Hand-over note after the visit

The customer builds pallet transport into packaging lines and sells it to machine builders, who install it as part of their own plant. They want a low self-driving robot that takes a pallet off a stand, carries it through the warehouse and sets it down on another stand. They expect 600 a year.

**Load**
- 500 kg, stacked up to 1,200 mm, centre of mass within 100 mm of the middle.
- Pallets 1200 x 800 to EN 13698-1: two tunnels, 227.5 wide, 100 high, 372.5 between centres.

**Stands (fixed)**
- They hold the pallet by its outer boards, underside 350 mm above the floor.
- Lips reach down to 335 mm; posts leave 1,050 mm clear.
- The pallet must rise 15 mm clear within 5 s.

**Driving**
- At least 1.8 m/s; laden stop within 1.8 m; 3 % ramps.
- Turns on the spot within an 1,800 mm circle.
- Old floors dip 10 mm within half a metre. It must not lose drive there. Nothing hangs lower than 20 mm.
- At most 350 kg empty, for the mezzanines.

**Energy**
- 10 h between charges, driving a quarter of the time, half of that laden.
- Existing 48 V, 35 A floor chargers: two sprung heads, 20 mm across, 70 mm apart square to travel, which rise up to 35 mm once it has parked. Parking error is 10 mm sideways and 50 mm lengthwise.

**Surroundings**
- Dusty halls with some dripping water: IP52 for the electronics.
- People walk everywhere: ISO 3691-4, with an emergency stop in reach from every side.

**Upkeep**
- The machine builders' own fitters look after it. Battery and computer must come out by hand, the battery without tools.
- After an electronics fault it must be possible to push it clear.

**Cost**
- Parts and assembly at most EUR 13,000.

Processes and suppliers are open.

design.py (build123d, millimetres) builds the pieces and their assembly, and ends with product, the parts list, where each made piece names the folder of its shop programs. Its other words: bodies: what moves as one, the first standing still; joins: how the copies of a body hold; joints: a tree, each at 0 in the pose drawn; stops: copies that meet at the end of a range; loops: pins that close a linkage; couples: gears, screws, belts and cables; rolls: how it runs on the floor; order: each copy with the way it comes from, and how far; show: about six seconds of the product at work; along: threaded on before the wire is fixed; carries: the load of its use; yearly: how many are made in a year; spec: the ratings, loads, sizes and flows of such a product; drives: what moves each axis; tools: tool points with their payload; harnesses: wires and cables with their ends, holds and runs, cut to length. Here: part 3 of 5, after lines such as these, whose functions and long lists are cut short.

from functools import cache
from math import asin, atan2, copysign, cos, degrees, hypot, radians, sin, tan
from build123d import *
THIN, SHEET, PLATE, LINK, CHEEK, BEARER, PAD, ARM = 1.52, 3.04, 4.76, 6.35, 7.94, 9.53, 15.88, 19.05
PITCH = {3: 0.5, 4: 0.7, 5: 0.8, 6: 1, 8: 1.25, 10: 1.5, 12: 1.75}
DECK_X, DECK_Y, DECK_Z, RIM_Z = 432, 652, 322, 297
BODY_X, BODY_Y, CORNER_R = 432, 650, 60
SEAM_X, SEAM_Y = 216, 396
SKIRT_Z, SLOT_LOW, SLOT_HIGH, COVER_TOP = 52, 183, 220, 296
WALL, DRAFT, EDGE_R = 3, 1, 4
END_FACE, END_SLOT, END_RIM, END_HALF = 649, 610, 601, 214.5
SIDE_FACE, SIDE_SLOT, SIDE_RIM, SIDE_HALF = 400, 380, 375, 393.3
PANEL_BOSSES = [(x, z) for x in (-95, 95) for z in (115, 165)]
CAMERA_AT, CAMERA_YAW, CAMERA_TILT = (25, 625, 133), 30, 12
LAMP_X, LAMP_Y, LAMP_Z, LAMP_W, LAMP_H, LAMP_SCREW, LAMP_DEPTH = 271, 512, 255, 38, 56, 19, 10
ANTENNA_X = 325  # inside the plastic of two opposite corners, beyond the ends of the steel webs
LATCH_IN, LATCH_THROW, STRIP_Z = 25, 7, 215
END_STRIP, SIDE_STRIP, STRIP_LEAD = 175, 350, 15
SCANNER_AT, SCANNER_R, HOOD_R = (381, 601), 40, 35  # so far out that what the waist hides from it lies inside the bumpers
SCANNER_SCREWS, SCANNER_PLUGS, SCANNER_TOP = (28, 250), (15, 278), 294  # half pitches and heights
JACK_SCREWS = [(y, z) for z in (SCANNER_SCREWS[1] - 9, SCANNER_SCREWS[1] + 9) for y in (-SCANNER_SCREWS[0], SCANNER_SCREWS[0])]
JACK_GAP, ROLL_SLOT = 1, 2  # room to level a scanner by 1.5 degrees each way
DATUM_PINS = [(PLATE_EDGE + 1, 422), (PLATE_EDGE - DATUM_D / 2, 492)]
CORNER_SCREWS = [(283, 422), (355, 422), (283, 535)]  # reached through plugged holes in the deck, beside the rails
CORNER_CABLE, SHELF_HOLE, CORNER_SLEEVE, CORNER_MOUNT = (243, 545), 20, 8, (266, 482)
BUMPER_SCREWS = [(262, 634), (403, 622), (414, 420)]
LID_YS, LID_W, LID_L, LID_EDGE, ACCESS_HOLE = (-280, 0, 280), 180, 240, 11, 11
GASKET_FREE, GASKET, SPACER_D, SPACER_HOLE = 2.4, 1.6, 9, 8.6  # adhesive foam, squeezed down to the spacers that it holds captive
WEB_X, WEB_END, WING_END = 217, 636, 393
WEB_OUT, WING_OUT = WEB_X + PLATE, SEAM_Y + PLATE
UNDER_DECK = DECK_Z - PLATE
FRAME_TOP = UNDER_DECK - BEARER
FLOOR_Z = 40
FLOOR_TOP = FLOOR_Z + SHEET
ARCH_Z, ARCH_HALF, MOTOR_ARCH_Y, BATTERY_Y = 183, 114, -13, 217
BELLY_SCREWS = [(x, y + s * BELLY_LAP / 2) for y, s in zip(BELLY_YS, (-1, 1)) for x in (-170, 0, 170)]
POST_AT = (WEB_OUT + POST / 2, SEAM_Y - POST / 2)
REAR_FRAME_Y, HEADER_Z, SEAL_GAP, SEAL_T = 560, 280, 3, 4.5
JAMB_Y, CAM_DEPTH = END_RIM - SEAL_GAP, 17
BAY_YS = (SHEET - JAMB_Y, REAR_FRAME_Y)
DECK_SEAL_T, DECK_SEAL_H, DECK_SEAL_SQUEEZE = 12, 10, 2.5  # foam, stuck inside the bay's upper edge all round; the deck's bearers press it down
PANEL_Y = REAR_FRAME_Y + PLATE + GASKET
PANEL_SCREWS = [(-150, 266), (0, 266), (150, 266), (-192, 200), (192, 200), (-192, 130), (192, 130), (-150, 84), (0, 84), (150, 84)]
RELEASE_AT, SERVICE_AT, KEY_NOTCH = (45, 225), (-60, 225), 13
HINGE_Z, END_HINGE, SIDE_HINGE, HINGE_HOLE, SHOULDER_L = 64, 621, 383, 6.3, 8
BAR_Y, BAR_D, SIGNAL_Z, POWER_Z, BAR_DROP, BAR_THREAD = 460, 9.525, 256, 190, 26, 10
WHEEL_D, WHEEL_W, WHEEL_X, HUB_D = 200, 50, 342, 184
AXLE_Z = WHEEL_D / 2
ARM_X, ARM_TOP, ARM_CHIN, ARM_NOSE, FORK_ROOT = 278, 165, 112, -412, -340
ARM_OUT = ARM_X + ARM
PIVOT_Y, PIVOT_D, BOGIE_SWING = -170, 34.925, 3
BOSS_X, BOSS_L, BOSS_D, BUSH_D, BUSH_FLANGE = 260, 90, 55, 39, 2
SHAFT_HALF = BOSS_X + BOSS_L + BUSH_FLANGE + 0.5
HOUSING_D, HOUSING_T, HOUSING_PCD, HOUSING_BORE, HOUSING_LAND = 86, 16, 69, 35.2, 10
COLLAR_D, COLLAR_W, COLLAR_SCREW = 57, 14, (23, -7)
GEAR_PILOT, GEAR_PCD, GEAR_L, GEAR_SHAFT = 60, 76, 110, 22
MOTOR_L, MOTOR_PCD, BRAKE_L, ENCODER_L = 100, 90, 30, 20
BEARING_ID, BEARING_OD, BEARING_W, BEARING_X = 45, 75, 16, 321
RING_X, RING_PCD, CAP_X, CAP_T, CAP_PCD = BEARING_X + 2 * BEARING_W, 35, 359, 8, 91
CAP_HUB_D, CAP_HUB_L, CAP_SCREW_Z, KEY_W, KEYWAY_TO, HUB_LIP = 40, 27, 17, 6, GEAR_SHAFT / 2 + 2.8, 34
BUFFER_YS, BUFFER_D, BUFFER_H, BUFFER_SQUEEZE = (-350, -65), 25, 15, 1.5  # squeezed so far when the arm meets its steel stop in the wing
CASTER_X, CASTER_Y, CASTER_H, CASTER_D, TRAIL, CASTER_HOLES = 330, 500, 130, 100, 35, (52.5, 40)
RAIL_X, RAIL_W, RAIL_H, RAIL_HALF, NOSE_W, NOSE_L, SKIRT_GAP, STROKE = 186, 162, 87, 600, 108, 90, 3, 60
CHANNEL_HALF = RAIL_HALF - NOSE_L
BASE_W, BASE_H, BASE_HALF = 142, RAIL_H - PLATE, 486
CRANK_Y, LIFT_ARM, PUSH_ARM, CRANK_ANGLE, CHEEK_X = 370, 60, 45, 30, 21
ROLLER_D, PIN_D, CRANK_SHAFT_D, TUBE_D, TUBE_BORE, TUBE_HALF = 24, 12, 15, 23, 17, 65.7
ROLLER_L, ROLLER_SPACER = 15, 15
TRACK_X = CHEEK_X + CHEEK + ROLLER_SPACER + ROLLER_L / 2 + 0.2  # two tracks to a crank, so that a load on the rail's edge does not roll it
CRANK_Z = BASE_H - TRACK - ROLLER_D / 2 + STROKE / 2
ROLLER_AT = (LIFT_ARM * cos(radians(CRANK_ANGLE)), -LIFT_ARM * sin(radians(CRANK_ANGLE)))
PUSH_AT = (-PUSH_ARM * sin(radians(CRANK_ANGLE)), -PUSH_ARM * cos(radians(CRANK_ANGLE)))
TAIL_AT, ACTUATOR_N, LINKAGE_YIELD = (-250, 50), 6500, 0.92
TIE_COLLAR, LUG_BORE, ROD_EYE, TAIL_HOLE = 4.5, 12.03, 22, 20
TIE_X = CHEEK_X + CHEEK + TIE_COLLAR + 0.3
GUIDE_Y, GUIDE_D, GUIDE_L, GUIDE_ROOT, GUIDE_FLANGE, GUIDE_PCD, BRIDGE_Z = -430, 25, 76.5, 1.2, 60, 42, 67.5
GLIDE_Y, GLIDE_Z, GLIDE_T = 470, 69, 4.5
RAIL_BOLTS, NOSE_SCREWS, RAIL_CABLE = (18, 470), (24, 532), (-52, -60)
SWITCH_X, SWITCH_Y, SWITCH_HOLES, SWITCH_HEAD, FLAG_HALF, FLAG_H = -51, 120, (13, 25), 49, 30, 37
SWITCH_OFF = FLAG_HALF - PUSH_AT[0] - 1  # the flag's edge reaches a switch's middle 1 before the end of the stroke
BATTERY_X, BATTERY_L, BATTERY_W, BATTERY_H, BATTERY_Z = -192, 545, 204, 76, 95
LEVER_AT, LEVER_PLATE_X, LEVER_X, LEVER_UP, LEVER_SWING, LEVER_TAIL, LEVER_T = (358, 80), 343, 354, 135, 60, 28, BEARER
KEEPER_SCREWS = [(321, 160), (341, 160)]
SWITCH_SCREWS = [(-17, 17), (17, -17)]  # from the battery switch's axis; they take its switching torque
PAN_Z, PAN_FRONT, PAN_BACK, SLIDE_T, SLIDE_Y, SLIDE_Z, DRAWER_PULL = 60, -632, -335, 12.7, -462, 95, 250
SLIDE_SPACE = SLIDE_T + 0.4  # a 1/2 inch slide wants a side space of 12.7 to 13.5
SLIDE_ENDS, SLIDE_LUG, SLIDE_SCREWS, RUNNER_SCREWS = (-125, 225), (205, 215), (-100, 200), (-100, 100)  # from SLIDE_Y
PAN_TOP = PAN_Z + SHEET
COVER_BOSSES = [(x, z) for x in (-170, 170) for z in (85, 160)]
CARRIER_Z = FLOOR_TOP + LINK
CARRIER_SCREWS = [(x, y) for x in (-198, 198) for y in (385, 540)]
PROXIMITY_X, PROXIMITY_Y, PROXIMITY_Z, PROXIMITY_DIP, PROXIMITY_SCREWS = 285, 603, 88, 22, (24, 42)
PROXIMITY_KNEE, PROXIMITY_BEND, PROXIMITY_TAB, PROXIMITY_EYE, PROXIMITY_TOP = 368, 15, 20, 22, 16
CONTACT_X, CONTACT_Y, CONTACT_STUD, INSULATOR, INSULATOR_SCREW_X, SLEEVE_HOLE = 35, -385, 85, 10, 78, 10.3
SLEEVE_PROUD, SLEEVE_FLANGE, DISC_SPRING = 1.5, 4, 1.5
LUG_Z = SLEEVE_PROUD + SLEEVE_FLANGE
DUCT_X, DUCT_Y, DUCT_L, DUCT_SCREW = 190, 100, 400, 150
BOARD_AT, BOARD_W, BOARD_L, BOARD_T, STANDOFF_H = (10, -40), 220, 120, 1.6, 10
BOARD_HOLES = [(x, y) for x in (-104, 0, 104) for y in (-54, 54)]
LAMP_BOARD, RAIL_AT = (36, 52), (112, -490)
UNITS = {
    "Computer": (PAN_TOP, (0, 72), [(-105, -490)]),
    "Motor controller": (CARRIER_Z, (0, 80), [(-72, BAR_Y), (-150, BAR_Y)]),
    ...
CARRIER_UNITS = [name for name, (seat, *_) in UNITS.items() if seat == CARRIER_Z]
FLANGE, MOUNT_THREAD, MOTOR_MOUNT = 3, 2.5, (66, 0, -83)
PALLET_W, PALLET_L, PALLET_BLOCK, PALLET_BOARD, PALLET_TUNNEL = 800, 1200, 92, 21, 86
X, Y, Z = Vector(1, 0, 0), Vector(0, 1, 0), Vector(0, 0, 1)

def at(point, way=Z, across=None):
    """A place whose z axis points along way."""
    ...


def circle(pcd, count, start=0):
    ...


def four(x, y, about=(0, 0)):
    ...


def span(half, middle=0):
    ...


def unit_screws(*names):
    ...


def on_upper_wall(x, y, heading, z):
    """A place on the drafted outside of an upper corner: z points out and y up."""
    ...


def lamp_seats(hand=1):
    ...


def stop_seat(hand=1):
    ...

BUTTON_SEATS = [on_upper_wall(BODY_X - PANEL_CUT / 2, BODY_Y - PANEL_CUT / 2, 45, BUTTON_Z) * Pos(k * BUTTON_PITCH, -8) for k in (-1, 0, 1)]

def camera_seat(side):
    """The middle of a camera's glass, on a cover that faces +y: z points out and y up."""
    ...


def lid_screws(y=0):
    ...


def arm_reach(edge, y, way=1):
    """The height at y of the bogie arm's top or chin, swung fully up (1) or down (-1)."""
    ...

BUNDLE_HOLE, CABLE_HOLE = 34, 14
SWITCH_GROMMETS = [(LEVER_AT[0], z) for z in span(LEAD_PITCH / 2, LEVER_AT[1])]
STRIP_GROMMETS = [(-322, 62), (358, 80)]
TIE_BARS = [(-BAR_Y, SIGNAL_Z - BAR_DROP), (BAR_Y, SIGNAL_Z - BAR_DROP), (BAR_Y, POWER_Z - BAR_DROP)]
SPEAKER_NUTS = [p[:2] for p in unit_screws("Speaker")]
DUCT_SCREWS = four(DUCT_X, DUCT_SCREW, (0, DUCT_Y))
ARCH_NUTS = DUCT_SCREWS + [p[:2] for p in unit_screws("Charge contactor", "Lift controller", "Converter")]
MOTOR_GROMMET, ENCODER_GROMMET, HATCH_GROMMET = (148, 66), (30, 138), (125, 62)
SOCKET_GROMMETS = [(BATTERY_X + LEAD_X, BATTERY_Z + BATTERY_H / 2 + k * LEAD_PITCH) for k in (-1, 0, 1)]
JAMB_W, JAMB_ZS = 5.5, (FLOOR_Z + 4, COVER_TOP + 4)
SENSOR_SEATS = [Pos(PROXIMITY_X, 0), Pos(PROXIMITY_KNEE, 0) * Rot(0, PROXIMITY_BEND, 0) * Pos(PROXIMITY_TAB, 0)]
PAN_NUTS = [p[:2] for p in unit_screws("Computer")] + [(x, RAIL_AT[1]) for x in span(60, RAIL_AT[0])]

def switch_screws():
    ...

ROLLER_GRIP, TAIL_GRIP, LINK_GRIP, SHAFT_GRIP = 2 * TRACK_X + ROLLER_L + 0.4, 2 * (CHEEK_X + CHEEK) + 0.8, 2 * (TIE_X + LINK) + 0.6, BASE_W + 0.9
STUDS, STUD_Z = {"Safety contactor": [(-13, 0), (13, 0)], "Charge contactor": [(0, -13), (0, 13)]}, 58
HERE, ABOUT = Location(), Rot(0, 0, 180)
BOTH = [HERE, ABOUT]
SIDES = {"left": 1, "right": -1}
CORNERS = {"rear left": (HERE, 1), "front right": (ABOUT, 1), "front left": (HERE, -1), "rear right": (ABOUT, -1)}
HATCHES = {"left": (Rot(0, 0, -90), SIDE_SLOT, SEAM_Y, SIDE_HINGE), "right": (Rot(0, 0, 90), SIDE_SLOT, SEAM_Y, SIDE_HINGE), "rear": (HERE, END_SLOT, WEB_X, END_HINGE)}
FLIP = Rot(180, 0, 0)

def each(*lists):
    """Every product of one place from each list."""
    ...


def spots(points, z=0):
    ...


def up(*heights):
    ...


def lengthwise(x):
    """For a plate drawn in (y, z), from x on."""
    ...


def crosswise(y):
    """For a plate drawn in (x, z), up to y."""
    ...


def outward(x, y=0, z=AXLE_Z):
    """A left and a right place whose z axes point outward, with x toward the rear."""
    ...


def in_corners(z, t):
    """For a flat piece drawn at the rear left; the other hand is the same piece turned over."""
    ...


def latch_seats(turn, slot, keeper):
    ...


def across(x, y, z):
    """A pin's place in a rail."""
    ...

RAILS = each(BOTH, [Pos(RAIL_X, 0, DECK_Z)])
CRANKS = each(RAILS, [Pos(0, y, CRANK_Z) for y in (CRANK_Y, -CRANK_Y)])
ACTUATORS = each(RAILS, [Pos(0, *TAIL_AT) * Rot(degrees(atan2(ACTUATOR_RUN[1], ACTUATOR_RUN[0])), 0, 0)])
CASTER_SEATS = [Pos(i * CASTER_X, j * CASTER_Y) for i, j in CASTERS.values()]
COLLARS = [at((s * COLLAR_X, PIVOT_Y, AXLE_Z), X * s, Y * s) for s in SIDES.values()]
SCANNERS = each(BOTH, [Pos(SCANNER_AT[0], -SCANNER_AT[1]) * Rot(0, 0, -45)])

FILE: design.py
LAMPS = [turn * seat for turn, hand in CORNERS.values() for seat in lamp_seats(hand)]
STOPS = [turn * stop_seat(hand) for turn, hand in CORNERS.values()]
SENSOR_BRACKETS = [turn * Pos(0, hand * PROXIMITY_Y, PROXIMITY_Z) * Rot(-hand * PROXIMITY_DIP, 0, 0) for turn, hand in CORNERS.values()]
SENSORS = [bracket * seat * Rot(0, 0, hand * aim) for bracket, (_, hand) in zip(SENSOR_BRACKETS, CORNERS.values()) for seat, aim in zip(SENSOR_SEATS, (90, 20))]
LATCHES = [seat for turn, slot, keeper, _ in HATCHES.values() for seat in latch_seats(turn, slot, keeper)]
TURN_LATCHES = latch_seats(ABOUT, END_SLOT, WEB_X)
CAMERAS = [ABOUT * camera_seat(-1), ABOUT * camera_seat(1) * ABOUT]  # one has its socket at the top, the other at the bottom
SLIDES = outward(WEB_X, SLIDE_Y, SLIDE_Z)
SWITCH = at((LEVER_PLATE_X, *LEVER_AT), X, Y)
LEVER = at((LEVER_X, *LEVER_AT), X, Y) * Rot(0, 0, LEVER_UP)
PULL_PIN = LEVER * Pos(0, -LEVER_TAIL, LEVER_T)
PANEL_SEATS = [at((x, PANEL_Y + THIN, z), Y, X) for x, z in (RELEASE_AT, SERVICE_AT)]
ROUTER = Pos(*UNITS["Computer"][2][0], PAN_TOP) * Pos(0, -20, 55)
BOARD = Pos(*BOARD_AT, ARCH_Z - SHEET + STANDOFF_H)
CONTACT_STUDS = spots(four(CONTACT_X, CONTACT_STUD, (0, CONTACT_Y)), FLOOR_Z)
MOTOR_X = ARM_X - GEAR_L
BRAKE_X = MOTOR_X - MOTOR_L
PIN_X = {"roller": -ROLLER_GRIP / 2, "tail": -CHEEK_X - CHEEK, "link": -LINK_GRIP / 2, "shaft": -BASE_W / 2}
BUFFER_SEATS = [(y, round(arm_reach(ARM_TOP, y) + BUFFER_H - BUFFER_SQUEEZE, 1)) for y in BUFFER_YS]
CORNER_SEATS = [turn * Pos(x, hand * y, SLOT_HIGH) for turn, hand in CORNERS.values() for x, y in CORNER_SCREWS]
GUIDES = each(RAILS, [Pos(0, GUIDE_Y)])
LEAD_HOLES = [at((x, BATTERY_Y + ARCH_HALF - SHEET, z), Y) for x, z in SOCKET_GROMMETS]
WEB_HOLES = [turn * at((WEB_OUT, hand * BAR_Y, SIGNAL_Z), -X) for turn, hand in CORNERS.values()]
# Clinch nuts, by the sheet that they are pressed into
CLINCHED = {
    "Floor-1": each(spots(CARRIER_SCREWS, FLOOR_Z), [FLIP]) + spots(BELLY_SCREWS[3:], FLOOR_TOP),
    "Front floor-1": each(spots(SPEAKER_NUTS, FLOOR_Z), [FLIP]) + spots(BELLY_SCREWS[:3], FLOOR_TOP),
    "Motor arch-1": each(spots(ARCH_NUTS[:2], ARCH_Z - SHEET), [FLIP]),
    "Battery arch-1": each(spots(ARCH_NUTS[2:], ARCH_Z - SHEET), [FLIP]),
    "Drawer pan-1": each(spots(PAN_NUTS, PAN_Z), [FLIP]),
}

UPPER_CORNERS = ["Upper panel corner-1", "Upper corner-1", "Upper scanner corner-1", "Upper scanner corner-2"]
CORNER_PLATES = ["Corner plate-1", "Corner plate-2", "Scanner bracket-1", "Scanner bracket-2"]
CORNER_GROMMETS = ["Web grommet-1", "Narrow web grommet-1", "Web grommet-2", "Web grommet-3"]
LEAVES = ["Side hatch-1", "Side hatch-2", "Rear hatch-1"]
WEBS = ["Left web-1", "Right web-1"]
# Tie mounts, by the name of their hold in the harness: what each is screwed to, and where
TIE_MOUNTS = {
    "battery lead": ("Floor-1", at((60, 348, FLOOR_TOP), Z, X)),
    "socket lead": ("Floor-1", at((-70, 348, FLOOR_TOP), Z, X)),
    **{f"{side} return": ("Battery arch-1", at((s * 80, BATTERY_Y + ARCH_HALF, 140), Y, X)) for side, s in SIDES.items()},
    "charge lead": ("Front floor-1", at((0, -215, FLOOR_TOP), Z, Y)),
    "shelf": ("Battery arch-1", at((-80, 313, ARCH_Z), Z, X)),
    "coil lead": ("Battery arch-1", at((0, 160, ARCH_Z), Z, X)),
    **{f"{side} motor lead": ("Motor arch-1", at((s * 10, MOTOR_GROMMET[1] + 12 * s, ARCH_Z), Z, X)) for side, s in SIDES.items()},
    **{f"{side} tail": (f"Motor-{k + 1}", outward(MOTOR_X)[k] * at(MOTOR_MOUNT, X, Z)) for k, side in enumerate(SIDES)},
    "web": (WEBS[0], at((WEB_X, -215, 215), -X, Y)),
    "right web": (WEBS[1], at((-WEB_X, 400, 180), X, (0, 1, 2))),
    "drawer": ("Drawer pan-1", at((0, PAN_BACK - 12, PAN_TOP), Z, Y)),
    "pan": ("Drawer pan-1", at((20, -480, PAN_TOP), Z, Y)),
    **{name: (host, turn * at((CORNER_MOUNT[0], hand * CORNER_MOUNT[1], SLOT_HIGH + WALL + SHEET), Z, (1, hand, 0))) for host, (name, (turn, hand)) in zip(CORNER_PLATES, CORNERS.items())},
    **{f"{name} sensors": (web, turn * at((WEB_OUT, hand * 580, 165), X, (0, 2 * hand, -1))) for web, (name, (turn, hand)) in zip(2 * WEBS, CORNERS.items())},
    **{f"{side} hinge": (wing, turn * at((315, -SEAM_Y, 65), Y, X)) for side, wing, turn in zip(SIDES, ("Front wing-1", "Rear wing-2"), BOTH)},
    "rear hinge": ("Rear frame-1", at((190, REAR_FRAME_Y + PLATE, 60), Y, X)),
}
# Adhesive pads only keep order in the ducts, whose floors carry the bundles, and hold one thin lead on each plastic hatch.
TIE_PADS = {
    **{f"d{k}": ("Duct-1", at((DUCT_X, y, ARCH_Z + FLANGE), Z, Y)) for k, y in enumerate((285, 130, -85), 1)},
    **{f"e{k}": ("Duct-2", at((-DUCT_X, y, ARCH_Z + FLANGE), Z, Y)) for k, y in enumerate((285, 170, -85), 1)},
    **{f"{side} hatch": (leaf, HATCHES[side][0] * at((SIDE_STRIP - STRIP_LEAD, SIDE_FACE - WALL, 125), -Y, Z)) for side, leaf in zip(SIDES, LEAVES)},
    "rear hatch": (LEAVES[2], at((END_STRIP - 10, END_FACE - WALL, 130), -Y, Z)),
}
# The ends of the drawer's bonding lead, on bare metal
BONDS = {"frame bond": (WEBS[0], at((WEB_X, -290, 275), -X, Y)), "drawer bond": ("Drawer pan-1", at((-10, -500, PAN_TOP), Z, Y))}

PLACES = {
    "Tie mount": [place for _, place in TIE_MOUNTS.values()],
    "Tie pad": [place for _, place in TIE_PADS.values()],
    "Bond screw": [place for _, place in BONDS.values()],
    **{name: spots(where, z) for name, (z, _, where) in UNITS.items()},
    **dict.fromkeys(("Floor", "Front floor"), up(FLOOR_Z)),
    "Belly cover": up(FLOOR_Z - THIN),
    "Belly screw": each(spots(BELLY_SCREWS, FLOOR_Z - THIN), [FLIP]),
    **dict.fromkeys(("Mudguard", "Lever keeper"), [HERE]),
    "Keeper screw": [at((x, WING_OUT, z), Y) for x, z in KEEPER_SCREWS],
    "Jamb plate": [lengthwise(WEB_X - PLATE), lengthwise(-WEB_X)],
    "Left web": [lengthwise(WEB_X)],
    "Right web": [lengthwise(-WEB_OUT)],
    "Rear wing": [crosswise(WING_OUT), ABOUT * crosswise(-SEAM_Y)],
    "Front wing": [crosswise(-SEAM_Y), ABOUT * crosswise(WING_OUT)],
    "Motor arch": [Pos(0, MOTOR_ARCH_Y)],
    "Battery arch": [Pos(0, BATTERY_Y)],
    "Battery tray": [Pos(0, BATTERY_Y, BATTERY_Z)],
    "Rear frame": [crosswise(REAR_FRAME_Y + PLATE)],
    "Corner shelf": in_corners(SLOT_HIGH - WALL - PLATE, PLATE),
    "Rear caster pad": in_corners(CASTER_H, PAD)[::3],
    "Post": spots(four(*POST_AT), FRAME_TOP),
    "End header": each(BOTH, [Pos(0, END_RIM - SEAL_GAP)]),
    "Side header": each(BOTH, [Rot(0, 0, -90) * Pos(0, SIDE_RIM - SEAL_GAP)]),
    "End seal": each(BOTH, [at((0, END_RIM - SEAL_GAP, COVER_TOP - 2), Y, X)]) + [at((0, SEAL_GAP - END_RIM, FLOOR_TOP + 6), -Y, X)],
    "Side seal": each(BOTH, [at((SIDE_RIM - SEAL_GAP, 0, COVER_TOP - 2), X, Y)]),
    "Tie bar": [at((0, *spot), X) for spot in TIE_BARS],
    "Tie bar screw": [p for spot in TIE_BARS for p in outward(WEB_OUT, *spot)],
    "Buffer bracket": [Pos(0, *seat) * turn for turn in BOTH for seat in BUFFER_SEATS],
    "Buffer": [at((s * (ARM_X + ARM / 2), *seat), -Z) for s in SIDES.values() for seat in BUFFER_SEATS],
    "Clinch nut": sum(CLINCHED.values(), []),
    "Sill": [at((0, SEAL_GAP - END_RIM, FLOOR_TOP + 6), Y, X)],
    "Lever plate": [lengthwise(LEVER_PLATE_X)],
    "Web grommet": WEB_HOLES[:1] + WEB_HOLES[2:],
    "Narrow web grommet": WEB_HOLES[1:2],
    "Switch grommet": [at((WEB_X, *spot), X) for spot in SWITCH_GROMMETS],
    "Arch grommet": [Pos(s * MOTOR_GROMMET[0], MOTOR_GROMMET[1], ARCH_Z - SHEET) for s in SIDES.values()],
    "Socket grommet": LEAD_HOLES[:2],
    "Shelf grommet": [turn * Pos(CORNER_CABLE[0], hand * CORNER_CABLE[1], SLOT_HIGH - WALL) * FLIP for turn, hand in CORNERS.values()],
    "Data grommet": [at((s * ENCODER_GROMMET[0], MOTOR_ARCH_Y - ARCH_HALF + SHEET, ENCODER_GROMMET[1]), -Y) for s in SIDES.values()] + LEAD_HOLES[2:],
    "Strain relief": each(RAILS, [Pos(*RAIL_CABLE, -PLATE)]),
    "Small grommet": [at((s * WEB_X, *spot), X * s) for s, spot in zip(SIDES.values(), STRIP_GROMMETS)] + [at((HATCH_GROMMET[0], REAR_FRAME_Y, HATCH_GROMMET[1]), Y)],
    # Bogies
    "Pivot housing": [at((s * WEB_OUT, PIVOT_Y, AXLE_Z), X * s, Y * s) for s in SIDES.values()],
    "Housing screw": each(outward(WEB_X, PIVOT_Y), spots(circle(HOUSING_PCD, 4, 45)), [FLIP]),
    "Shaft set screw": [at((s * (WEB_OUT + HOUSING_T / 2), PIVOT_Y, AXLE_Z - PIVOT_D / 2 - 25), -Z) for s in SIDES.values()],
    "Shaft collar": COLLARS,
    "Collar screw": each(COLLARS, [at((*COLLAR_SCREW, COLLAR_W / 2), -Y)]),
    "Pivot shaft": [at((0, PIVOT_Y, AXLE_Z), X)],
    "Pivot washer": outward(SHAFT_HALF, PIVOT_Y),
    "Pivot screw": outward(SHAFT_HALF + PLATE, PIVOT_Y),
    "Bogie arm": [lengthwise(ARM_X), lengthwise(-ARM_OUT)],
    "Front caster pad": in_corners(CASTER_H, PAD)[2:0:-1],
    "Pivot boss": outward(BOSS_X, PIVOT_Y),
    "Pivot bush": each(outward(BOSS_X, PIVOT_Y), [HERE, Pos(0, 0, BOSS_L) * FLIP]),
    **dict.fromkeys(("Gearbox", "Gearbox output", "Gearbox input"), outward(ARM_X)),
    **dict.fromkeys(("Motor", "Rotor"), outward(MOTOR_X)),
    "Motor screw": each(outward(MOTOR_X - 8), spots(circle(MOTOR_PCD, 4, 45)), [FLIP]),
    "Brake": outward(BRAKE_X),
    "Brake screw": each(outward(BRAKE_X - BRAKE_L), spots(circle(62, 3, 60)), [FLIP]),
    "Encoder": outward(BRAKE_X - BRAKE_L),
    "Encoder screw": each(outward(BRAKE_X - BRAKE_L - 2), spots([(0, y) for y in span(23)]), [FLIP]),
    "Wheel spindle": outward(ARM_OUT),
    "Shaft seal": outward(ARM_OUT - 8),
    "Spindle screw": each(outward(ARM_OUT + 8), spots(circle(GEAR_PCD, 6))),
    **dict.fromkeys(("Bearing inner ring", "Bearing outer ring"), each(outward(BEARING_X), up(0, BEARING_W))),
    "Retaining ring": outward(RING_X),
    "Ring screw": each(outward(RING_X + PLATE), spots(circle(RING_PCD, 4, 45))),
    **dict.fromkeys(("Wheel hub", "Tyre"), outward(WHEEL_X)),
    **dict.fromkeys(("Drive cap", "Key"), outward(CAP_X)),
    "Cap set screw": each(outward(CAP_X), [at((0, GEAR_SHAFT / 2 + 8, CAP_SCREW_Z), Y)]),
    "Cap screw": each(outward(CAP_X + CAP_T), spots(circle(CAP_PCD, 6))),
    **dict.fromkeys(("Caster plate", "Caster fork"), CASTER_SEATS),
    "Caster wheel": each(CASTER_SEATS, outward(0, TRAIL, CASTER_D / 2)),
    "Caster screw": each(CASTER_SEATS, spots(four(*CASTER_HOLES), CASTER_H - 6), [FLIP]),
    # Supply and electronics
    "Battery": [Pos(BATTERY_X, BATTERY_Y, BATTERY_Z)],
    "Battery socket": [Pos(BATTERY_X, BATTERY_Y, BATTERY_Z + BATTERY_H / 2)],
    "Socket screw": [at((-WEB_OUT, y, BATTERY_Z + BATTERY_H / 2), -X) for y in span(22, BATTERY_Y)],
    "Battery switch": [SWITCH],
    "Switch screw": each([SWITCH], spots(SWITCH_SCREWS, PLATE)),
    "Switch shaft": [SWITCH * Rot(0, 0, LEVER_UP)],
    "Battery lever": [LEVER],
    "Lever washer": [LEVER * Pos(0, 0, LEVER_T)],
    "Lever screw": [LEVER * Pos(0, 0, LEVER_T + 1.2)],
    **dict.fromkeys(("Pull pin sleeve", "Pull pin"), [PULL_PIN]),
    "Contact insulator": [Pos(0, CONTACT_Y, FLOOR_Z - INSULATOR)],
    "Charge contact": [Pos(x, CONTACT_Y, FLOOR_Z - INSULATOR - PLATE) for x in span(CONTACT_X)],
    "Contact screw": each(CONTACT_STUDS, up(-INSULATOR - PLATE), [FLIP]),
    "Wave washer": CONTACT_STUDS,
    "Contact sleeve": each(CONTACT_STUDS, up(SLEEVE_PROUD), [FLIP]),
    "Contact washer": each(CONTACT_STUDS, up(LUG_Z)),
    "Contact nut": each(CONTACT_STUDS, up(LUG_Z + DISC_SPRING)),
    "Insulator screw": spots(four(INSULATOR_SCREW_X, CONTACT_STUD, (0, CONTACT_Y)), FLOOR_TOP),
    "Carrier plate": up(FLOOR_TOP),
    "Carrier screw": spots(CARRIER_SCREWS, CARRIER_Z),
    "Carrier unit screw": spots(unit_screws(*CARRIER_UNITS), FLANGE),
    "Unit screw": spots(unit_screws("Charge contactor", "Lift controller", "Converter", "Speaker"), FLANGE) + spots(DUCT_SCREWS, ARCH_Z + FLANGE),
    "Duct": [Pos(s * DUCT_X, DUCT_Y, ARCH_Z) for s in SIDES.values()],
    "Standoff": each([BOARD], spots(BOARD_HOLES, -STANDOFF_H)),
    "Power board": [BOARD],
    "Board screw": each([BOARD], spots(BOARD_HOLES, BOARD_T)),
    "Panel gasket": [crosswise(PANEL_Y)],
    "Rear panel": [crosswise(PANEL_Y + THIN)],

    "Panel screw": [at((x, PANEL_Y + THIN, z), Y) for x, z in PANEL_SCREWS],
    "Brake release": PANEL_SEATS[:1],
    "Service socket": PANEL_SEATS[1:],
    "Panel nut": each(STOPS, up(-WALL - SHEET - 4)) + [PANEL_SEATS[0], PANEL_SEATS[1] * Pos(0, 0, -THIN - 4)],
    # Drawer
    **dict.fromkeys(("Slide", "Slide runner"), each(SLIDES, [FLIP])),
    "Slide screw": each(SLIDES, spots([(y, 0) for y in SLIDE_SCREWS], PLATE)),
    "Runner screw": each(SLIDES, spots([(y, 0) for y in RUNNER_SCREWS], -SLIDE_SPACE - SHEET), [FLIP]),
    "Drawer pan": [HERE],
    "Camera bracket": [ABOUT * Pos(s * CAMERA_AT[0], CAMERA_AT[1], PAN_TOP) * Rot(0, 0, -s * CAMERA_YAW) for s in (-1, 1)],
    **dict.fromkeys(("Camera", "Camera seal"), CAMERAS),
    "Camera screw": each(CAMERAS, spots([(0, y) for y in span(22.5)], -22 - SHEET), [FLIP]),
    "Router": [ROUTER],
    "Router screw": each([ROUTER], spots([(x, 0) for x in span(52)], FLANGE)),
    "DIN rail": [Pos(*RAIL_AT, PAN_TOP)],
    "Safety PLC": [Pos(*RAIL_AT, PAN_TOP)],
    "Drawer screw": spots(unit_screws("Computer"), FLANGE),
    "DIN rail screw": spots([(x, RAIL_AT[1]) for x in span(60, RAIL_AT[0])], PAN_TOP + 1),
    **dict.fromkeys(("Front cover", "Camera panel"), [ABOUT]),
    "Jamb seal": [at((s * (WEB_X - JAMB_W / 2), -JAMB_Y, 0), -Y, Z) for s in SIDES.values()],
    "Camera panel screw": [at((x, WALL - END_SLOT, z), Y) for x, z in PANEL_BOSSES],
    "Cover screw": [at((x, PAN_FRONT + SHEET, z), Y) for x, z in COVER_BOSSES],
    **dict.fromkeys(("Turn latch", "Turn latch cam"), TURN_LATCHES),
    # Hatches and corners
    "Rear hatch": [HERE],
    "Side hatch": [HATCHES[side][0] for side in SIDES],
    **dict.fromkeys(("Hatch pin", "Hatch washer"), [turn * at((s * keeper, hinge, HINGE_Z), X * -s) for turn, _, keeper, hinge in HATCHES.values() for s in (1, -1)]),
    **dict.fromkeys(("Latch", "Latch bolt"), LATCHES),
    "Latch bezel": LATCHES + TURN_LATCHES,
    "End strip": each(BOTH, [Pos(0, END_SLOT, STRIP_Z)]),
    "Side strip": [HATCHES[side][0] * Pos(0, SIDE_SLOT, STRIP_Z) for side in SIDES],
    "Sensor bracket": SENSOR_BRACKETS,
    "Sensor bracket screw": each(SENSOR_BRACKETS, [at((WEB_OUT + PLATE, 0, z), X) for z in PROXIMITY_SCREWS]),
    "Proximity sensor": SENSORS,
    "Sensor nut": each(SENSORS, up(PLATE)),
    **dict.fromkeys(("Lower corner", "Lower scanner corner", "Upper scanner corner", "Bumper", "Scanner bumper", "Corner plate", "Scanner bracket"), BOTH),
    "Upper panel corner": [HERE],
    "Upper corner": [ABOUT],
    "Corner sleeve": each(CORNER_SEATS, up(-WALL, 0)),
    "Corner screw": each(CORNER_SEATS, up(WALL + SHEET)),
    "Lamp lens": LAMPS,
    "Lamp board": each(LAMPS, up(-LAMP_DEPTH - BOARD_T)),
    "Lamp screw": each(LAMPS, spots([(0, y) for y in span(LAMP_SCREW)], -LAMP_DEPTH - BOARD_T), [FLIP]),
    "Stop button": STOPS,
    "Antenna": each(BOTH, [on_upper_wall(ANTENNA_X, BODY_Y, 90, LAMP_Z)], up(-WALL)),
    **{name: [seat] for name, seat in zip(("Power button", "Mode key", "Resume button"), BUTTON_SEATS)},
    "Button nut": each(BUTTON_SEATS, up(-WALL - 3)),
    **dict.fromkeys(("Scanner", "Scanner hood"), SCANNERS),
    "Scanner screw": each(SCANNERS, [at((-SCANNER_R - JACK_GAP - SHEET, y, SCANNER_SCREWS[1]), -X) for y in span(SCANNER_SCREWS[0])]),
    "Jack screw": each(SCANNERS, [at((-SCANNER_R - 6, *p), -X) for p in JACK_SCREWS]),
    "Datum pin": each(BOTH, [Pos(x, -y, SLOT_HIGH - WALL - PLATE) for x, y in DATUM_PINS]),
    # Deck
    "Deck": [HERE],
    "Deck bearer": each(BOTH, up(FRAME_TOP)),
    "Cross bearer": [Pos(0, y, FRAME_TOP) for y in BAY_YS],
    "Deck seal": each(up(FRAME_TOP), [lengthwise(WEB_X - DECK_SEAL_T), lengthwise(-WEB_X)]),
    "Cross seal": each(up(FRAME_TOP), [crosswise(BAY_YS[0] + DECK_SEAL_T), crosswise(BAY_YS[1])]),
    "Deck screw": spots(four(*POST_AT), UNDER_DECK),
    "Bumper screw": [turn * Pos(x, hand * y, UNDER_DECK - WALL) * FLIP for turn, hand in CORNERS.values() for x, y in BUMPER_SCREWS],
    "Deck plug": spots([p for spot in CORNER_SCREWS for p in four(*spot)], UNDER_DECK),
    "Lid ledge": [Pos(0, y, UNDER_DECK - PLATE) for y in LID_YS],
    "Lid gasket": [Pos(0, y, UNDER_DECK) for y in LID_YS],
    "Lid": [Pos(0, y, UNDER_DECK + GASKET) for y in LID_YS],
    "Lid screw": spots([p for y in LID_YS for p in lid_screws(y)], UNDER_DECK + GASKET + SHEET),
    # Lift
    **dict.fromkeys(("Rail base", "Rail top"), RAILS),
    "Base nose": each(RAILS, BOTH, [Pos(0, BASE_HALF)]),
    "Tail lug": each(RAILS, [Pos(0, TAIL_AT[0])], [lengthwise(CHEEK_X), lengthwise(-CHEEK_X - CHEEK)]),
    "Rail bolt": each(RAILS, spots(four(*RAIL_BOLTS), PLATE)),
    "Glide button": each(RAILS, [p for y in span(GLIDE_Y) for p in outward(BASE_W / 2, y, GLIDE_Z)], [FLIP]),
    "Crank tube": each(CRANKS, [across(0, 0, 0)]),
    "Crank cheek": each(CRANKS, [lengthwise(CHEEK_X), lengthwise(-CHEEK_X - CHEEK)]),
    "Crank bush": each(CRANKS, outward(TUBE_HALF, 0, 0), [FLIP]),
    "Cheek bush": each(CRANKS, outward(CHEEK_X + CHEEK, *PUSH_AT), [FLIP]),
    "Crank shaft": each(CRANKS, [across(PIN_X["shaft"], 0, 0)]),
    "Shaft clip": each(CRANKS, [across(PIN_X["shaft"] + SHAFT_GRIP, 0, 0)]),
    "Roller": each(CRANKS, [across(s * TRACK_X, *ROLLER_AT) for s in (1, -1)]),
    "Roller bush": each(CRANKS, outward(TRACK_X - ROLLER_L / 2, *ROLLER_AT)),
    "Roller spacer": each(CRANKS, outward(CHEEK_X + CHEEK, *ROLLER_AT)),
    "Roller pin": each(CRANKS, [across(PIN_X["roller"], *ROLLER_AT)]),
    "Tail pin": each(RAILS, [across(PIN_X["tail"], *TAIL_AT)]),
    "Rail plug": each(RAILS, [at((PLATE - BASE_W / 2, *TAIL_AT), -X)]),
    "Link pin": each(CRANKS, [across(PIN_X["link"], *PUSH_AT)]),
    "Tie rod": each(RAILS, [Pos(0, PUSH_AT[0], CRANK_Z + PUSH_AT[1])], [lengthwise(TIE_X), lengthwise(-TIE_X - LINK)]),
    "Tie rod bush": each(RAILS, [at((s * TIE_X, y + PUSH_AT[0], CRANK_Z + PUSH_AT[1]), X * s) for s in (1, -1) for y in span(CRANK_Y)]),
    **dict.fromkeys(("Actuator", "Actuator rod"), ACTUATORS),
    "Limit switch": each(RAILS, [Pos(SWITCH_X, y, PLATE) for y in span(SWITCH_OFF, SWITCH_Y)]),
    "Limit switch screw": each(RAILS, [Pos(SWITCH_X, y, PLATE + 4) for y in switch_screws()]),
    "Track block": each(CRANKS, up(-CRANK_Z), [lengthwise(x - PAD / 2) for x in span(TRACK_X)]),
    "Lift stop": each(RAILS, [Pos(0, CRANK_Y - PUSH_AT[0] + ROD_EYE / 2)], [lengthwise(-PAD / 2)]),
    "Rail nose": each(RAILS, BOTH, [Pos(0, CHANNEL_HALF)]),
    "Nose screw": each(RAILS, spots(four(*NOSE_SCREWS), BASE_H - WALL), [FLIP]),
    "Guide bridge": each(GUIDES, up(BRIDGE_Z)),
    "Guide block": each(GUIDES, up(BASE_H - CHEEK)),
    "Guide pin": each(GUIDES, up(BASE_H), [FLIP]),
    "Guide screw": each(GUIDES, spots(circle(GUIDE_PCD, 6, 30), RAIL_H)),
    "Pallet": up(DECK_Z + RAIL_H - PALLET_TUNNEL),
}
PLACES["Terminal nut"] = [p for name, studs in STUDS.items() for p in each(PLACES[name], spots(studs, STUD_Z))]
PLACES["Buffer nut"] = each(PLACES["Buffer"], up(-PLATE), [FLIP])
PLACES["Gasket spacer"] = each(PLACES["Panel screw"], up(-THIN - GASKET)) + each(PLACES["Lid screw"], up(-SHEET - GASKET))
PLACES["Pin clip"] = each(PLACES["Roller pin"], up(ROLLER_GRIP)) + each(PLACES["Tail pin"], up(TAIL_GRIP)) + each(PLACES["Link pin"], up(LINK_GRIP))

# Screws and nuts that go into metal are fitted with medium thread locker; those that pass through PC-ABS, which it would crack, have a dry nylon patch instead.
SCREWS = {
    "Housing screw": "ISO4762 M8x20", "Shaft set screw": "ISO4026 M8x25", "Pivot screw": "ISO4762 M10x20", "Motor screw": "ISO4762 M5x20", "Brake screw": "ISO4762 M4x35",
    "Encoder screw": "ISO4762 M3x8", "Spindle screw": "ISO4762 M6x40", "Ring screw": "ISO10642 M4x12", "Cap screw": "ISO10642 M5x20", "Caster screw": "ISO4762 M10x20",
    "Socket screw": "ISO4762 M6x16", "Lever screw": "ISO7380 M5x12", "Contact screw": "ISO10642 M6x30", "Insulator screw": "ISO7380 M4x12", "Carrier screw": "ISO7380 M4x12",
    "Carrier unit screw": "ISO4762 M4x8", "Unit screw": "ISO7380 M4x8", "Board screw": "ISO4762 M3x8", "Panel screw": "ISO7380 M5x12", "Slide screw": "ISO7380 M5x10",
    "Runner screw": "ISO4762 M4x8", "Camera screw": "ISO4762 M3x8", "Router screw": "ISO4762 M3x8", "Drawer screw": "ISO4762 M4x8", "Cover screw": "TAPPING 4.2x13",
    "Sensor bracket screw": "ISO4762 M5x10", "Corner screw": "ISO7380 M5x16", "Lamp screw": "TAPPING 2.9x9.5", "Scanner screw": "ISO7380 M5x12", "Belly screw": "ISO7380 M4x8",
    "Keeper screw": "ISO4762 M6x12", "Deck screw": "ISO10642 M10x30", "Lid screw": "ISO10642 M4x10", "Cap set screw": "ISO4026 M6x8", "Rail bolt": "ISO4762 M10x20",
    "Limit switch screw": "ISO4762 M4x8", "Guide screw": "ISO10642 M6x12", "Tie bar screw": "ISO7380 M5x12", "Camera panel screw": "TAPPING 4.2x13",
    "Collar screw": "ISO4762 M6x16", "Switch screw": "ISO7380 M5x12", "Jack screw": "ISO4026 M4x6", "Bond screw": "ISO4762 M4x6", "DIN rail screw": "ISO4762 M4x6",
}


# ---------------------------------------------------------------- pieces

GREY, BLACK, FRAME_PAINT, ZINC = "#474e59 plastic", "#17171a plastic", "#202124 paint", "zinc steel"
S355, S235, C45, CRMO = "structural steel S355", "mild steel S235", "steel C45", "alloy steel 42CrMo4"

MADE = [
    (S355, FRAME_PAINT, ["Left web", "Right web", "Front wing", "Rear wing", "Rear caster pad", "Bogie arm", "Front caster pad", "Deck bearer", "Post", "Tail lug", "Track block", "Pivot boss",
                         "Guide block", "Guide bridge", "Lift stop"]),
    (S235, FRAME_PAINT, ["Floor", "Motor arch", "Battery arch", "Battery tray", "Rear frame", "Corner shelf", "End header", "Side header", "Buffer bracket", "Lever plate", "Sill",
                         "Deck", "Lid", "Lid ledge", "Rear panel", "Rail base", "Rail top", "Base nose", "Scanner bracket", "Sensor bracket",
                         "Front floor", "Belly cover", "Mudguard", "Jamb plate", "Cross bearer", "Corner plate", "Lever keeper"]),
    (S235, ZINC, ["Drawer pan", "Camera bracket", "Pivot washer", "Retaining ring", "Tie bar"]),
    (S355, ZINC, ["Crank cheek", "Crank tube", "Tie rod", "Battery lever"]),
    (C45, "blackened steel", ["Pivot housing", "Wheel spindle", "Drive cap", "Guide pin"]),
    (CRMO, "steel", ["Roller", "Roller pin", "Tail pin", "Link pin", "Crank shaft"]),
    ("hardened shaft steel", "steel", ["Pivot shaft"]),
    ("cast iron", "cast iron", ["Wheel hub"]),
    ("TPU", "#55504a rubber", ["Tyre"]),
    ("aluminium 6061-T6", "aluminium", ["Carrier plate"]),
    ("copper", "nickel", ["Charge contact"]),
    ("phenolic laminate", BLACK, ["Contact insulator"]),
    ("foam", "black rubber", ["End seal", "Side seal", "Jamb seal", "Deck seal", "Cross seal", "Panel gasket", "Lid gasket", "Camera seal"]),
    ("PC-ABS", GREY, ["Lower corner", "Lower scanner corner", "Upper corner", "Upper panel corner", "Upper scanner corner", "Front cover", "Rear hatch", "Side hatch"]),
    ("PC-ABS", BLACK, ["Bumper", "Scanner bumper", "Rail nose", "Camera panel"]),
    ("PC", "#fffaf0 plastic", ["Lamp lens"]),
    ("FR4", "green", ["Power board", "Lamp board"]),
]


def threads(d, points, way, depth, male=False, pitch=None):
    return [{"male": male, "d": d, "pitch": pitch or PITCH[d], "from": Vector(p), "to": Vector(p) + way * depth} for p in points]


def neck(d, z0, z1, male=True):
    return threads(d, [(0, 0, z0)], Z, z1 - z0, male, 1)


def unit(name, grams, finish="black plastic", material="steel", tapped_holes=()):
    return {"bought": name, "grams": grams, "finish": finish, "material": material, **({"threads": tapped_holes} if tapped_holes else {})}


# Hole, plate and bore. The slit ones are laid round a finished harness once its plugs have passed the bare hole.
GROMMETS = {"Switch grommet": (CABLE_HOLE, PLATE, 8), "Socket grommet": (CABLE_HOLE, SHEET, 8), "Shelf grommet": (SHELF_HOLE, PLATE, 16)}
SLIT_GROMMETS = {"Web grommet": (BUNDLE_HOLE, PLATE, 11.5), "Narrow web grommet": (BUNDLE_HOLE, PLATE, 9.5), "Arch grommet": (BUNDLE_HOLE, SHEET, 11.5),
                 "Small grommet": (CABLE_HOLE, PLATE, 3.4), "Data grommet": (CABLE_HOLE, SHEET, 4.8)}
GEARBOX = "planetary gearbox, size 90, 20:1, 120 N m, long keyed shaft"
MOTOR = "brushless servo motor, 80 frame, 48 V 750 W, 2.4 N m, 4000 rpm at most, IP65"
ACTUATOR = "ball screw actuator 48 V 200 W, 6.5 kN, 15:1, with brake and Hall feedback"
CASTER = "twin-wheel swivel castor 100 mm, 4 kN, holes 105 x 80, electrically conductive treads (under 10 kohm, EN 12527)"
SCANNER = "compact safety laser scanner, 80 wide, 275 degrees, IP65, 24 V 6 W"
SLIDE = "ball-bearing drawer slide 350 mm, 250 mm travel, with end stops"
DISCONNECT = "rotary battery disconnect switch 60 V 100 A, IP67, with covered terminals and two brass M5 fixing inserts"
WASHER_SCREW = unit("button head screw M4x8 with captive washer and locking patch", 1.5, ZINC, tapped_holes=threads(4, [(0, 0, 0)], -Z, 7.2, True))

BOUGHT = {
    **{name: {"bought": size} for name, size in SCREWS.items()},
    "Standoff": {"bought": "STANDOFF M3x10"},
    **dict.fromkeys(("Terminal nut", "Contact nut"), {"bought": "ISO4032 M6"}),
    "Tie mount": unit("screw-on saddle for cable ties, 22 x 14, 220 N, with captive steel screw M4x6", 2.5, material="PA6", tapped_holes=threads(4, [(0, 0, 0)], -Z, MOUNT_THREAD, True)),
    "Tie pad": unit("adhesive cable tie mount 20 x 20", 1, material="ABS"),
    "Pin clip": {"bought": "DIN6799 9"},
    "Shaft clip": {"bought": "DIN6799 12"},
    **dict.fromkeys(("Bumper screw", "Nose screw"), WASHER_SCREW),
    "Hatch pin": unit("shoulder screw 6 x 8, M5", 5, ZINC, tapped_holes=threads(5, [(0, 0, 0)], -Z, 6, True)),
    "Hatch washer": {"bought": "NYLON M6"},
    "Buffer nut": {"bought": "ISO4032 M6"},
    "Clinch nut": {"bought": "CLINCH M4"},
    "Gasket spacer": unit("spacer ring 5.3 x 9 x 1.6", 0.5, ZINC),
    "Contact sleeve": unit("flanged brass spacer 6.4 x 10 x 11.5, flange 16 x 4, tinned", 10, "brass", "brass"),
    "Contact washer": unit("conical spring washer DIN 6796 M6", 1.4, ZINC),
    "Wave washer": unit("wave spring washer 10.5 x 16, free height 2.8", 0.5, ZINC),
    "Shaft collar": unit("one-piece clamp collar for a 1 3/8 inch shaft, 57 x 14", 165, "blackened steel", tapped_holes=threads(6, [(COLLAR_SCREW[0], 0.8, COLLAR_W / 2)], Y, 11)),
    "Datum pin": unit("dowel pin ISO 8734 6 m6 x 16", 3.5, "steel"),
    "Corner sleeve": unit("knurled compression limiter 5.5 x 8 x 3", 0.6, ZINC),
    "Roller spacer": unit("spacer sleeve 12.2 x 16 x 15", 10, ZINC),
    "Rail plug": unit("rubber blanking plug, hole 20, plate 5", 3, "black rubber", "rubber EPDM"),
    "Deck plug": unit("countersunk rubber plug, hole 11, plate 5", 1, "black rubber", "rubber EPDM"),
    "Lever washer": unit("large washer ISO 7093 M5", 1.5, ZINC),
    "Key": unit("parallel key DIN 6885 B 6x6x25", 7, "steel"),
    "Gearbox": unit(GEARBOX, 3600, "blackened steel", tapped_holes=threads(6, circle(GEAR_PCD, 6), -Z, 16) + threads(5, [(*p, -GEAR_L) for p in circle(MOTOR_PCD, 4, 45)], Z, 14)),
    "Gearbox output": unit(GEARBOX, 460, "steel"),
    "Gearbox input": unit(GEARBOX, 100, "steel"),
    "Motor": unit(MOTOR, 2300, "black paint", tapped_holes=threads(4, [(*p, -MOTOR_L) for p in circle(62, 3, 60)], Z, 10) + threads(4, [MOTOR_MOUNT], -X, 6)),
    "Rotor": unit(MOTOR, 900, "steel"),
    "Brake": unit("spring-applied stopping and holding brake 24 V 12 W, 1.7 N m, IP65", 750, ZINC, tapped_holes=threads(3, [(0, y, -BRAKE_L) for y in span(23)], Z, 8)),
    "Encoder": unit("sealed safety encoder, 5 V, with a commutation port and a separate sine-cosine port", 70, material="aluminium"),
    "Shaft seal": unit("lip seal 22x35x7 NBR", 8, "black rubber", "rubber NBR"),
    "Bearing inner ring": unit("ball bearing 6009-2RS, 45x75x16", 100, "steel"),
    "Bearing outer ring": unit("ball bearing 6009-2RS, 45x75x16", 140, "steel"),
    "Pivot bush": unit("PTFE-lined flanged bush 35x39x26", 55, "bronze", "bronze"),
    "Crank bush": unit("PTFE-lined bush 15x17x20", 8, "bronze", "bronze"),
    "Cheek bush": unit("PTFE-lined bush 12x14x8", 2.5, "bronze", "bronze"),
    "Roller bush": unit("PTFE-lined bush 12x14x15", 5, "bronze", "bronze"),
    "Tie rod bush": unit("sintered bronze collar bush 12x14x6", 8, "bronze", "bronze"),
    "Glide button": unit("push-in acetal glide button 20 x 5", 2, "white plastic", "acetal (POM)"),
    "Buffer": unit("rubber buffer 25 x 15 with M6 stud", 18, "black rubber", "rubber NR", threads(6, [(0, 0, 0)], -Z, 12, True)),
    "Caster plate": unit(CASTER, 1050, ZINC),
    "Caster fork": unit(CASTER, 1300, ZINC),
    "Caster wheel": unit(CASTER, 800, "#55504a plastic"),
    "Actuator": unit(ACTUATOR, 4300, "aluminium"),
    "Actuator rod": unit(ACTUATOR, 600, "chrome"),
    "Limit switch": unit("inductive limit switch on a foot, side-facing head, 24 V, PNP, 4 mm range", 30, "#d9731a plastic", "PBT"),
    "Battery": unit("lithium-ion battery pack 48 V 34 Ah, IP65, with protection, 50 A fuse, cable charging inlet, and a monitor that reports charge, current and cell temperatures on CAN",
                    14000, "#30343a paint", "aluminium"),
    "Battery socket": unit("blind-mate battery socket 60 V 100 A: two unlike poles, two signal pins and two guide pins on an insert that floats 2 each way", 190, material="PA6",
                           tapped_holes=threads(6, [(-WEB_X - BATTERY_X, y, 0) for y in span(22)], X, 14)),
    "Battery switch": unit(DISCONNECT, 190, material="PA6", tapped_holes=threads(5, SWITCH_SCREWS, -Z, 10)),
    "Switch shaft": unit(DISCONNECT, 25, "steel", tapped_holes=threads(5, [(0, 0, LEVER_X - LEVER_PLATE_X + LEVER_T)], -Z, 13)),
    "Pull pin sleeve": unit("spring-loaded index plunger M10, pin 5", 12, ZINC, tapped_holes=threads(10, [(0, 0, 0)], -Z, LEVER_T, True)),
    "Pull pin": unit("spring-loaded index plunger M10, pin 5", 10, "#c0281e plastic"),
    "Motor controller": unit("servo motor controller 48 V, 20 A, 40 A peak, with precharge, two-channel safe torque off, and a separately fed brake output that holds at half voltage", 650, "aluminium", "aluminium"),
    "Lift controller": unit("two-channel actuator controller 48 V, 2 x 10 A, with brake outputs, and a separate 24 V logic supply that feeds CAN, Hall sensors and limit switches", 380, "aluminium", "aluminium"),
    **{name: unit("contactor 60 V 100 A, economy coil 24 V 2 W with suppressor, with mirror contact", 420, material="PA6", tapped_holes=threads(6, [(*p, STUD_Z) for p in studs], Z, 12, True))
       for name, studs in STUDS.items()},
    "Brake contactor": unit("dynamic brake contactor, 3 changeover poles, with 2.2 ohm resistors, coil 24 V 1.5 W", 210, "light grey plastic", "PA6"),
    "Fuse block": unit("fuse block with 58 V fuses of 50, 50, 10 and 2 A", 130, material="PA6"),
    "Branch fuse block": unit("fuse block with 58 V slow fuses of 25, 25 and 10 A", 110, material="PA6"),
    "Terminal bar": unit("insulated terminal bar, 7 ways to 16 mm2, 100 A", 110, material="PA6"),
    "Converter": unit("DC converter 48 V to 24 V, 240 W, common minus, current limited, on while its remote input is held low", 520, "aluminium", "aluminium"),
    "Speaker": unit("sealed speaker 8 ohm 5 W", 120, material="ABS"),
    "Computer": unit("fanless industrial computer 24 V 25 W", 1500, "#3a3d42 paint", "aluminium", threads(3, [(x, -20, 55) for x in span(52)], -Z, 8)),
    "Router": unit("wireless router with Ethernet switch and two SMA antenna sockets, 24 V 5 W", 260, "#2c4f8a plastic", "ABS"),
    "Antenna": unit("self-adhesive dipole antenna, 2.4 and 5 GHz, 50 x 18, with SMA socket", 5, material="ABS"),
    "Safety PLC": unit("safety PLC with input, output and two-axis speed monitor modules, 24 V 8 W", 700, "#f0c419 plastic", "PC"),
    "DIN rail": unit("top-hat rail EN 60715 35 x 7.5, 140 long", 48, ZINC),
    "Duct": unit("slotted wiring duct 40 x 45, 400 long", 130, "grey plastic", "PVC"),
    "Slide": unit(SLIDE, 300, ZINC, tapped_holes=threads(5, [(y, 0) for y in SLIDE_SCREWS], Z, 6)),
    "Slide runner": unit(SLIDE, 190, ZINC, tapped_holes=threads(4, [(y, 0, SLIDE_SPACE) for y in RUNNER_SCREWS], -Z, 7)),
    "Camera": unit("depth camera, USB 3, 5 V 2 W", 72, "#0b0d14 plastic", "aluminium", threads(3, [(0, y, -22) for y in span(22.5)], Z, 6)),
    "Scanner": unit(SCANNER, 700, "#f0c419 paint", "aluminium", threads(5, [(-SCANNER_R, y, SCANNER_SCREWS[1]) for y in span(SCANNER_SCREWS[0])], X, 10)),
    "Scanner hood": unit(SCANNER, 100, "#08080c plastic", "PC"),
    "Proximity sensor": unit("side-looking infrared proximity sensor M12, IP67, 24 V", 30, material="brass", tapped_holes=neck(12, 0, PROXIMITY_TOP)),
    "Sensor nut": unit("thin nut M12x1", 4, "nickel", "brass", neck(12, 0, 4, False)),
    "Stop button": unit("twist-release emergency stop button, 22 mm, 2 NC, 24 V", 45, "#b3201c plastic", "PA6", neck(22, -14, 0)),
    "Power button": unit("momentary lit push button, 16 mm, red, 24 V", 14, "#d8452c plastic", "PA6", neck(16, -20, 0)),
    "Resume button": unit("lit push button, 16 mm, white, 24 V", 14, "white plastic", "PA6", neck(16, -20, 0)),
    "Mode key": unit("key switch, 16 mm, 24 V", 22, material="PA6", tapped_holes=neck(16, -20, 0)),
    "Brake release": unit("cam switch, 22 mm, 5 changeover poles, break before make, with fitted links, 60 V 5 A", 90, material="PA6", tapped_holes=neck(22, 0, 6)),
    "Service socket": unit("RJ45 panel coupler, 22 mm", 20, material="PA6", tapped_holes=neck(22, -20, 0)),
    "Panel nut": unit("panel nut M22x1", 3, material="PA6", tapped_holes=neck(22, 0, 4, False)),
    "Button nut": unit("panel nut M16x1", 2, material="PA6", tapped_holes=neck(16, 0, 3, False)),
    "Latch": unit("push-button latch with sprung bolt", 35, "chrome", "zinc", neck(16, -WALL, 3)),
    "Latch bolt": unit("push-button latch with sprung bolt", 10, ZINC, "zinc"),
    "Turn latch": unit("quarter-turn latch with ramped cam and detent", 22, "chrome", "zinc", neck(16, -WALL, 3)),
    "Turn latch cam": unit("quarter-turn latch with ramped cam and detent", 14, "chrome"),
    "Latch bezel": unit("knurled bezel ring M16x1", 2, material="PA6", tapped_holes=neck(16, 0, 3, False)),
    "End strip": unit("RGB LED strip in diffuser, 350 mm, 24 V 4 W", 20, "#5b626c plastic", "PC"),
    "Side strip": unit("RGB LED strip in diffuser, 700 mm, 24 V 8 W", 40, "#5b626c plastic", "PC"),
    **{name: unit(f"{kind} grommet, hole {hole}, plate {t:.0f}, bore {bore}", hole / 5, "black rubber", "rubber EPDM")
       for kind, sizes in (("rubber", GROMMETS), ("slit sealing", SLIT_GROMMETS)) for name, (hole, t, bore) in sizes.items()},
    "Strain relief": unit("rubber strain relief sleeve for 8 mm cable, hole 14, plate 5", 4, "black rubber", "rubber EPDM"),
    "Pallet": {**unit("wooden pallet 1200 x 800", 16000, "pine", "pine"), "prop": True},
}


def copies(name, *numbers):
    """The copies of a piece with these numbers, or all of them."""
    return [f"{name}-{k}" for k in numbers or range(1, len(PLACES[name]) + 1)]


def share(k, count, *names):
    """The copies of these pieces that belong to the k-th of count like sub-assemblies."""
    return [c for name in names for n in [len(PLACES[name]) // count] for c in copies(name)[k * n:(k + 1) * n]]


def every(*names):
    return share(0, 1, *names)


def mounts_on(*hosts):
    return [mount for mount, (host, _) in zip(every("Tie mount"), TIE_MOUNTS.values()) if host in hosts]


def pads_on(*hosts):
    return [pad for pad, (host, _) in zip(every("Tie pad"), TIE_PADS.values()) if host in hosts]


def place_of(copy):
    name, _, number = copy.rpartition("-")
    return PLACES[name][int(number) - 1]


def point(place, *local):
    return (place * Pos(*local)).position


def way(place, local=Z):
    return point(place, local) - place.position


# ---------------------------------------------------------------- bodies, joints, joins and order of assembly

bodies, joints, joins, stops, loops, couples, drives, order = {"frame": []}, [], [], [], [], [], [], []


def joint(name, kind, on, members, where, axis, **more):
    bodies[name] = members
    joints.append({"name": name, "type": kind, "on": on, "moves": name, "at": where, "axis": axis, **more})


def join(how, firsts, seconds):
    """Joins the copies in turn; the longer list is shared out evenly over the shorter."""
    count = max(len(firsts), len(seconds))
    joins.extend([firsts[k * len(firsts) // count], seconds[k * len(seconds) // count], how] for k in range(count))


def put(members, source=Z, travel=350, path=None):
    return [{"put": members, **({"path": path} if path else {"from": source, "travel": travel})}]


def singly(members, source=Z, travel=350):
    return [step for c in members for step in put([c], source, travel)]


def along_axis(members, travel=45, local=Z):
    """Each copy comes along an axis of its own; those that come the same way share a step."""
    batches = {}
    for c in members:
        batches.setdefault(tuple(round(v, 5) + 0 for v in way(place_of(c), local)), []).append(c)
    return [step for source, batch in batches.items() for step in put(batch, source, travel)]


def mount_steps(*hosts):
    return [step for host in hosts for step in along_axis(mounts_on(host), 20)]


def group(name, steps, source=Z, travel=350, path=None):
    return [{"group": name, "steps": steps}, *put(["@" + name], source, travel, path)]


# The frame is MIG welded in a jig, from the floor up.
WINGS = every("Front wing", "Rear wing")
for cross_member in every("Floor", "Front floor", "Battery tray", "Motor arch", "Battery arch", "Rear frame", "End header"):
    join("weld", [cross_member], WEBS)
join("weld", every("Motor arch", "Battery arch", "Rear frame"), ["Floor-1"])
join("weld", every("Motor arch", "Sill"), ["Front floor-1"])
join("weld", every("Jamb plate"), WEBS)
join("weld", ["Mudguard-1"], [WEBS[0], "Rear wing-1"])
join("weld", WINGS, WEBS * 2)
join("weld", every("Post"), WEBS * 2)
join("weld", every("Post"), WINGS)
join("weld", every("Side header") * 2, WINGS)
join("weld", copies("Corner shelf", 3, 2, 1, 4), WEBS * 2)
join("weld", copies("Corner shelf", 3, 2, 1, 4), WINGS)
join("weld", every("Rear caster pad") * 2, WEBS + every("Rear wing"))
join("weld", every("Buffer bracket"), WEBS)
join("weld", ["Lever plate-1"], ["Rear wing-1"])
NUT_HOSTS = [sheet for sheet, nuts in CLINCHED.items() for _ in nuts]
join("press", every("Clinch nut"), NUT_HOSTS)
join("press", every("Standoff"), ["Motor arch-1"])


def clinched(sheet, *standoffs):
    """A sheet gets its nuts and standoffs before it is welded."""
    return put([sheet]) + along_axis([nut for nut, host in zip(every("Clinch nut"), NUT_HOSTS) if host == sheet], 160) + along_axis(standoffs, 160, -Z)


order += clinched("Floor-1") + put(WEBS[:1], X, 50) + put(WEBS[1:], -X, 50) + group("front floor", clinched("Front floor-1")) + put(["Battery tray-1"], X, 600)
order += group("motor arch", clinched("Motor arch-1", *every("Standoff"))) + group("battery arch", clinched("Battery arch-1"))
order += put(every("Rear frame", "Sill")) + put(every("Jamb plate")) + put(WINGS) + put(["Mudguard-1"], X, 200) + put(every("Rear caster pad", "Buffer bracket", "Lever plate"))
order += put(every("Corner shelf", "Post")) + put(every("End header", "Side header"))

# Grommets and plugs are pushed in until their lips spring out behind the plate.
for name, hosts in (("Web grommet", WEBS[:1] + WEBS), ("Narrow web grommet", WEBS[1:]), ("Switch grommet", WEBS[:1]), ("Small grommet", WEBS + ["Rear frame-1"]),
                    ("Socket grommet", ["Battery arch-1"]), ("Data grommet", 2 * ["Motor arch-1"] + ["Battery arch-1"]), ("Strain relief", ["Deck-1"]), ("Deck plug", ["Deck-1"]),
                    ("Shelf grommet", every("Corner shelf")), ("Arch grommet", ["Motor arch-1"]), ("Rail plug", every("Rail base"))):
    join("snap", every(name), hosts)
join("glue", every("End seal", "Side seal"), every("End header", "Sill", "Side header"))
join("glue", every("Jamb seal"), every("Jamb plate"))
order += along_axis(every(*GROMMETS), 15) + along_axis(every("End seal", "Side seal"), 10) + along_axis(every("Jamb seal"), 10)
join("press", every("Datum pin"), copies("Corner shelf", 3, 4))
order += mount_steps(*every("Floor", "Front floor", "Motor arch", "Battery arch", "Rear frame"), *WEBS, *WINGS) + put(every("Datum pin"), Z, 120)
order += along_axis(every("Buffer")) + along_axis(every("Buffer nut"))
order += along_axis(every("Pivot housing"), 200) + along_axis(every("Housing screw")) + put(["Pivot shaft-1"], X, 750) + along_axis(every("Shaft set screw")) + along_axis(every("Shaft collar"), 200)
join("clamp", every("Shaft collar"), ["Pivot shaft-1"])
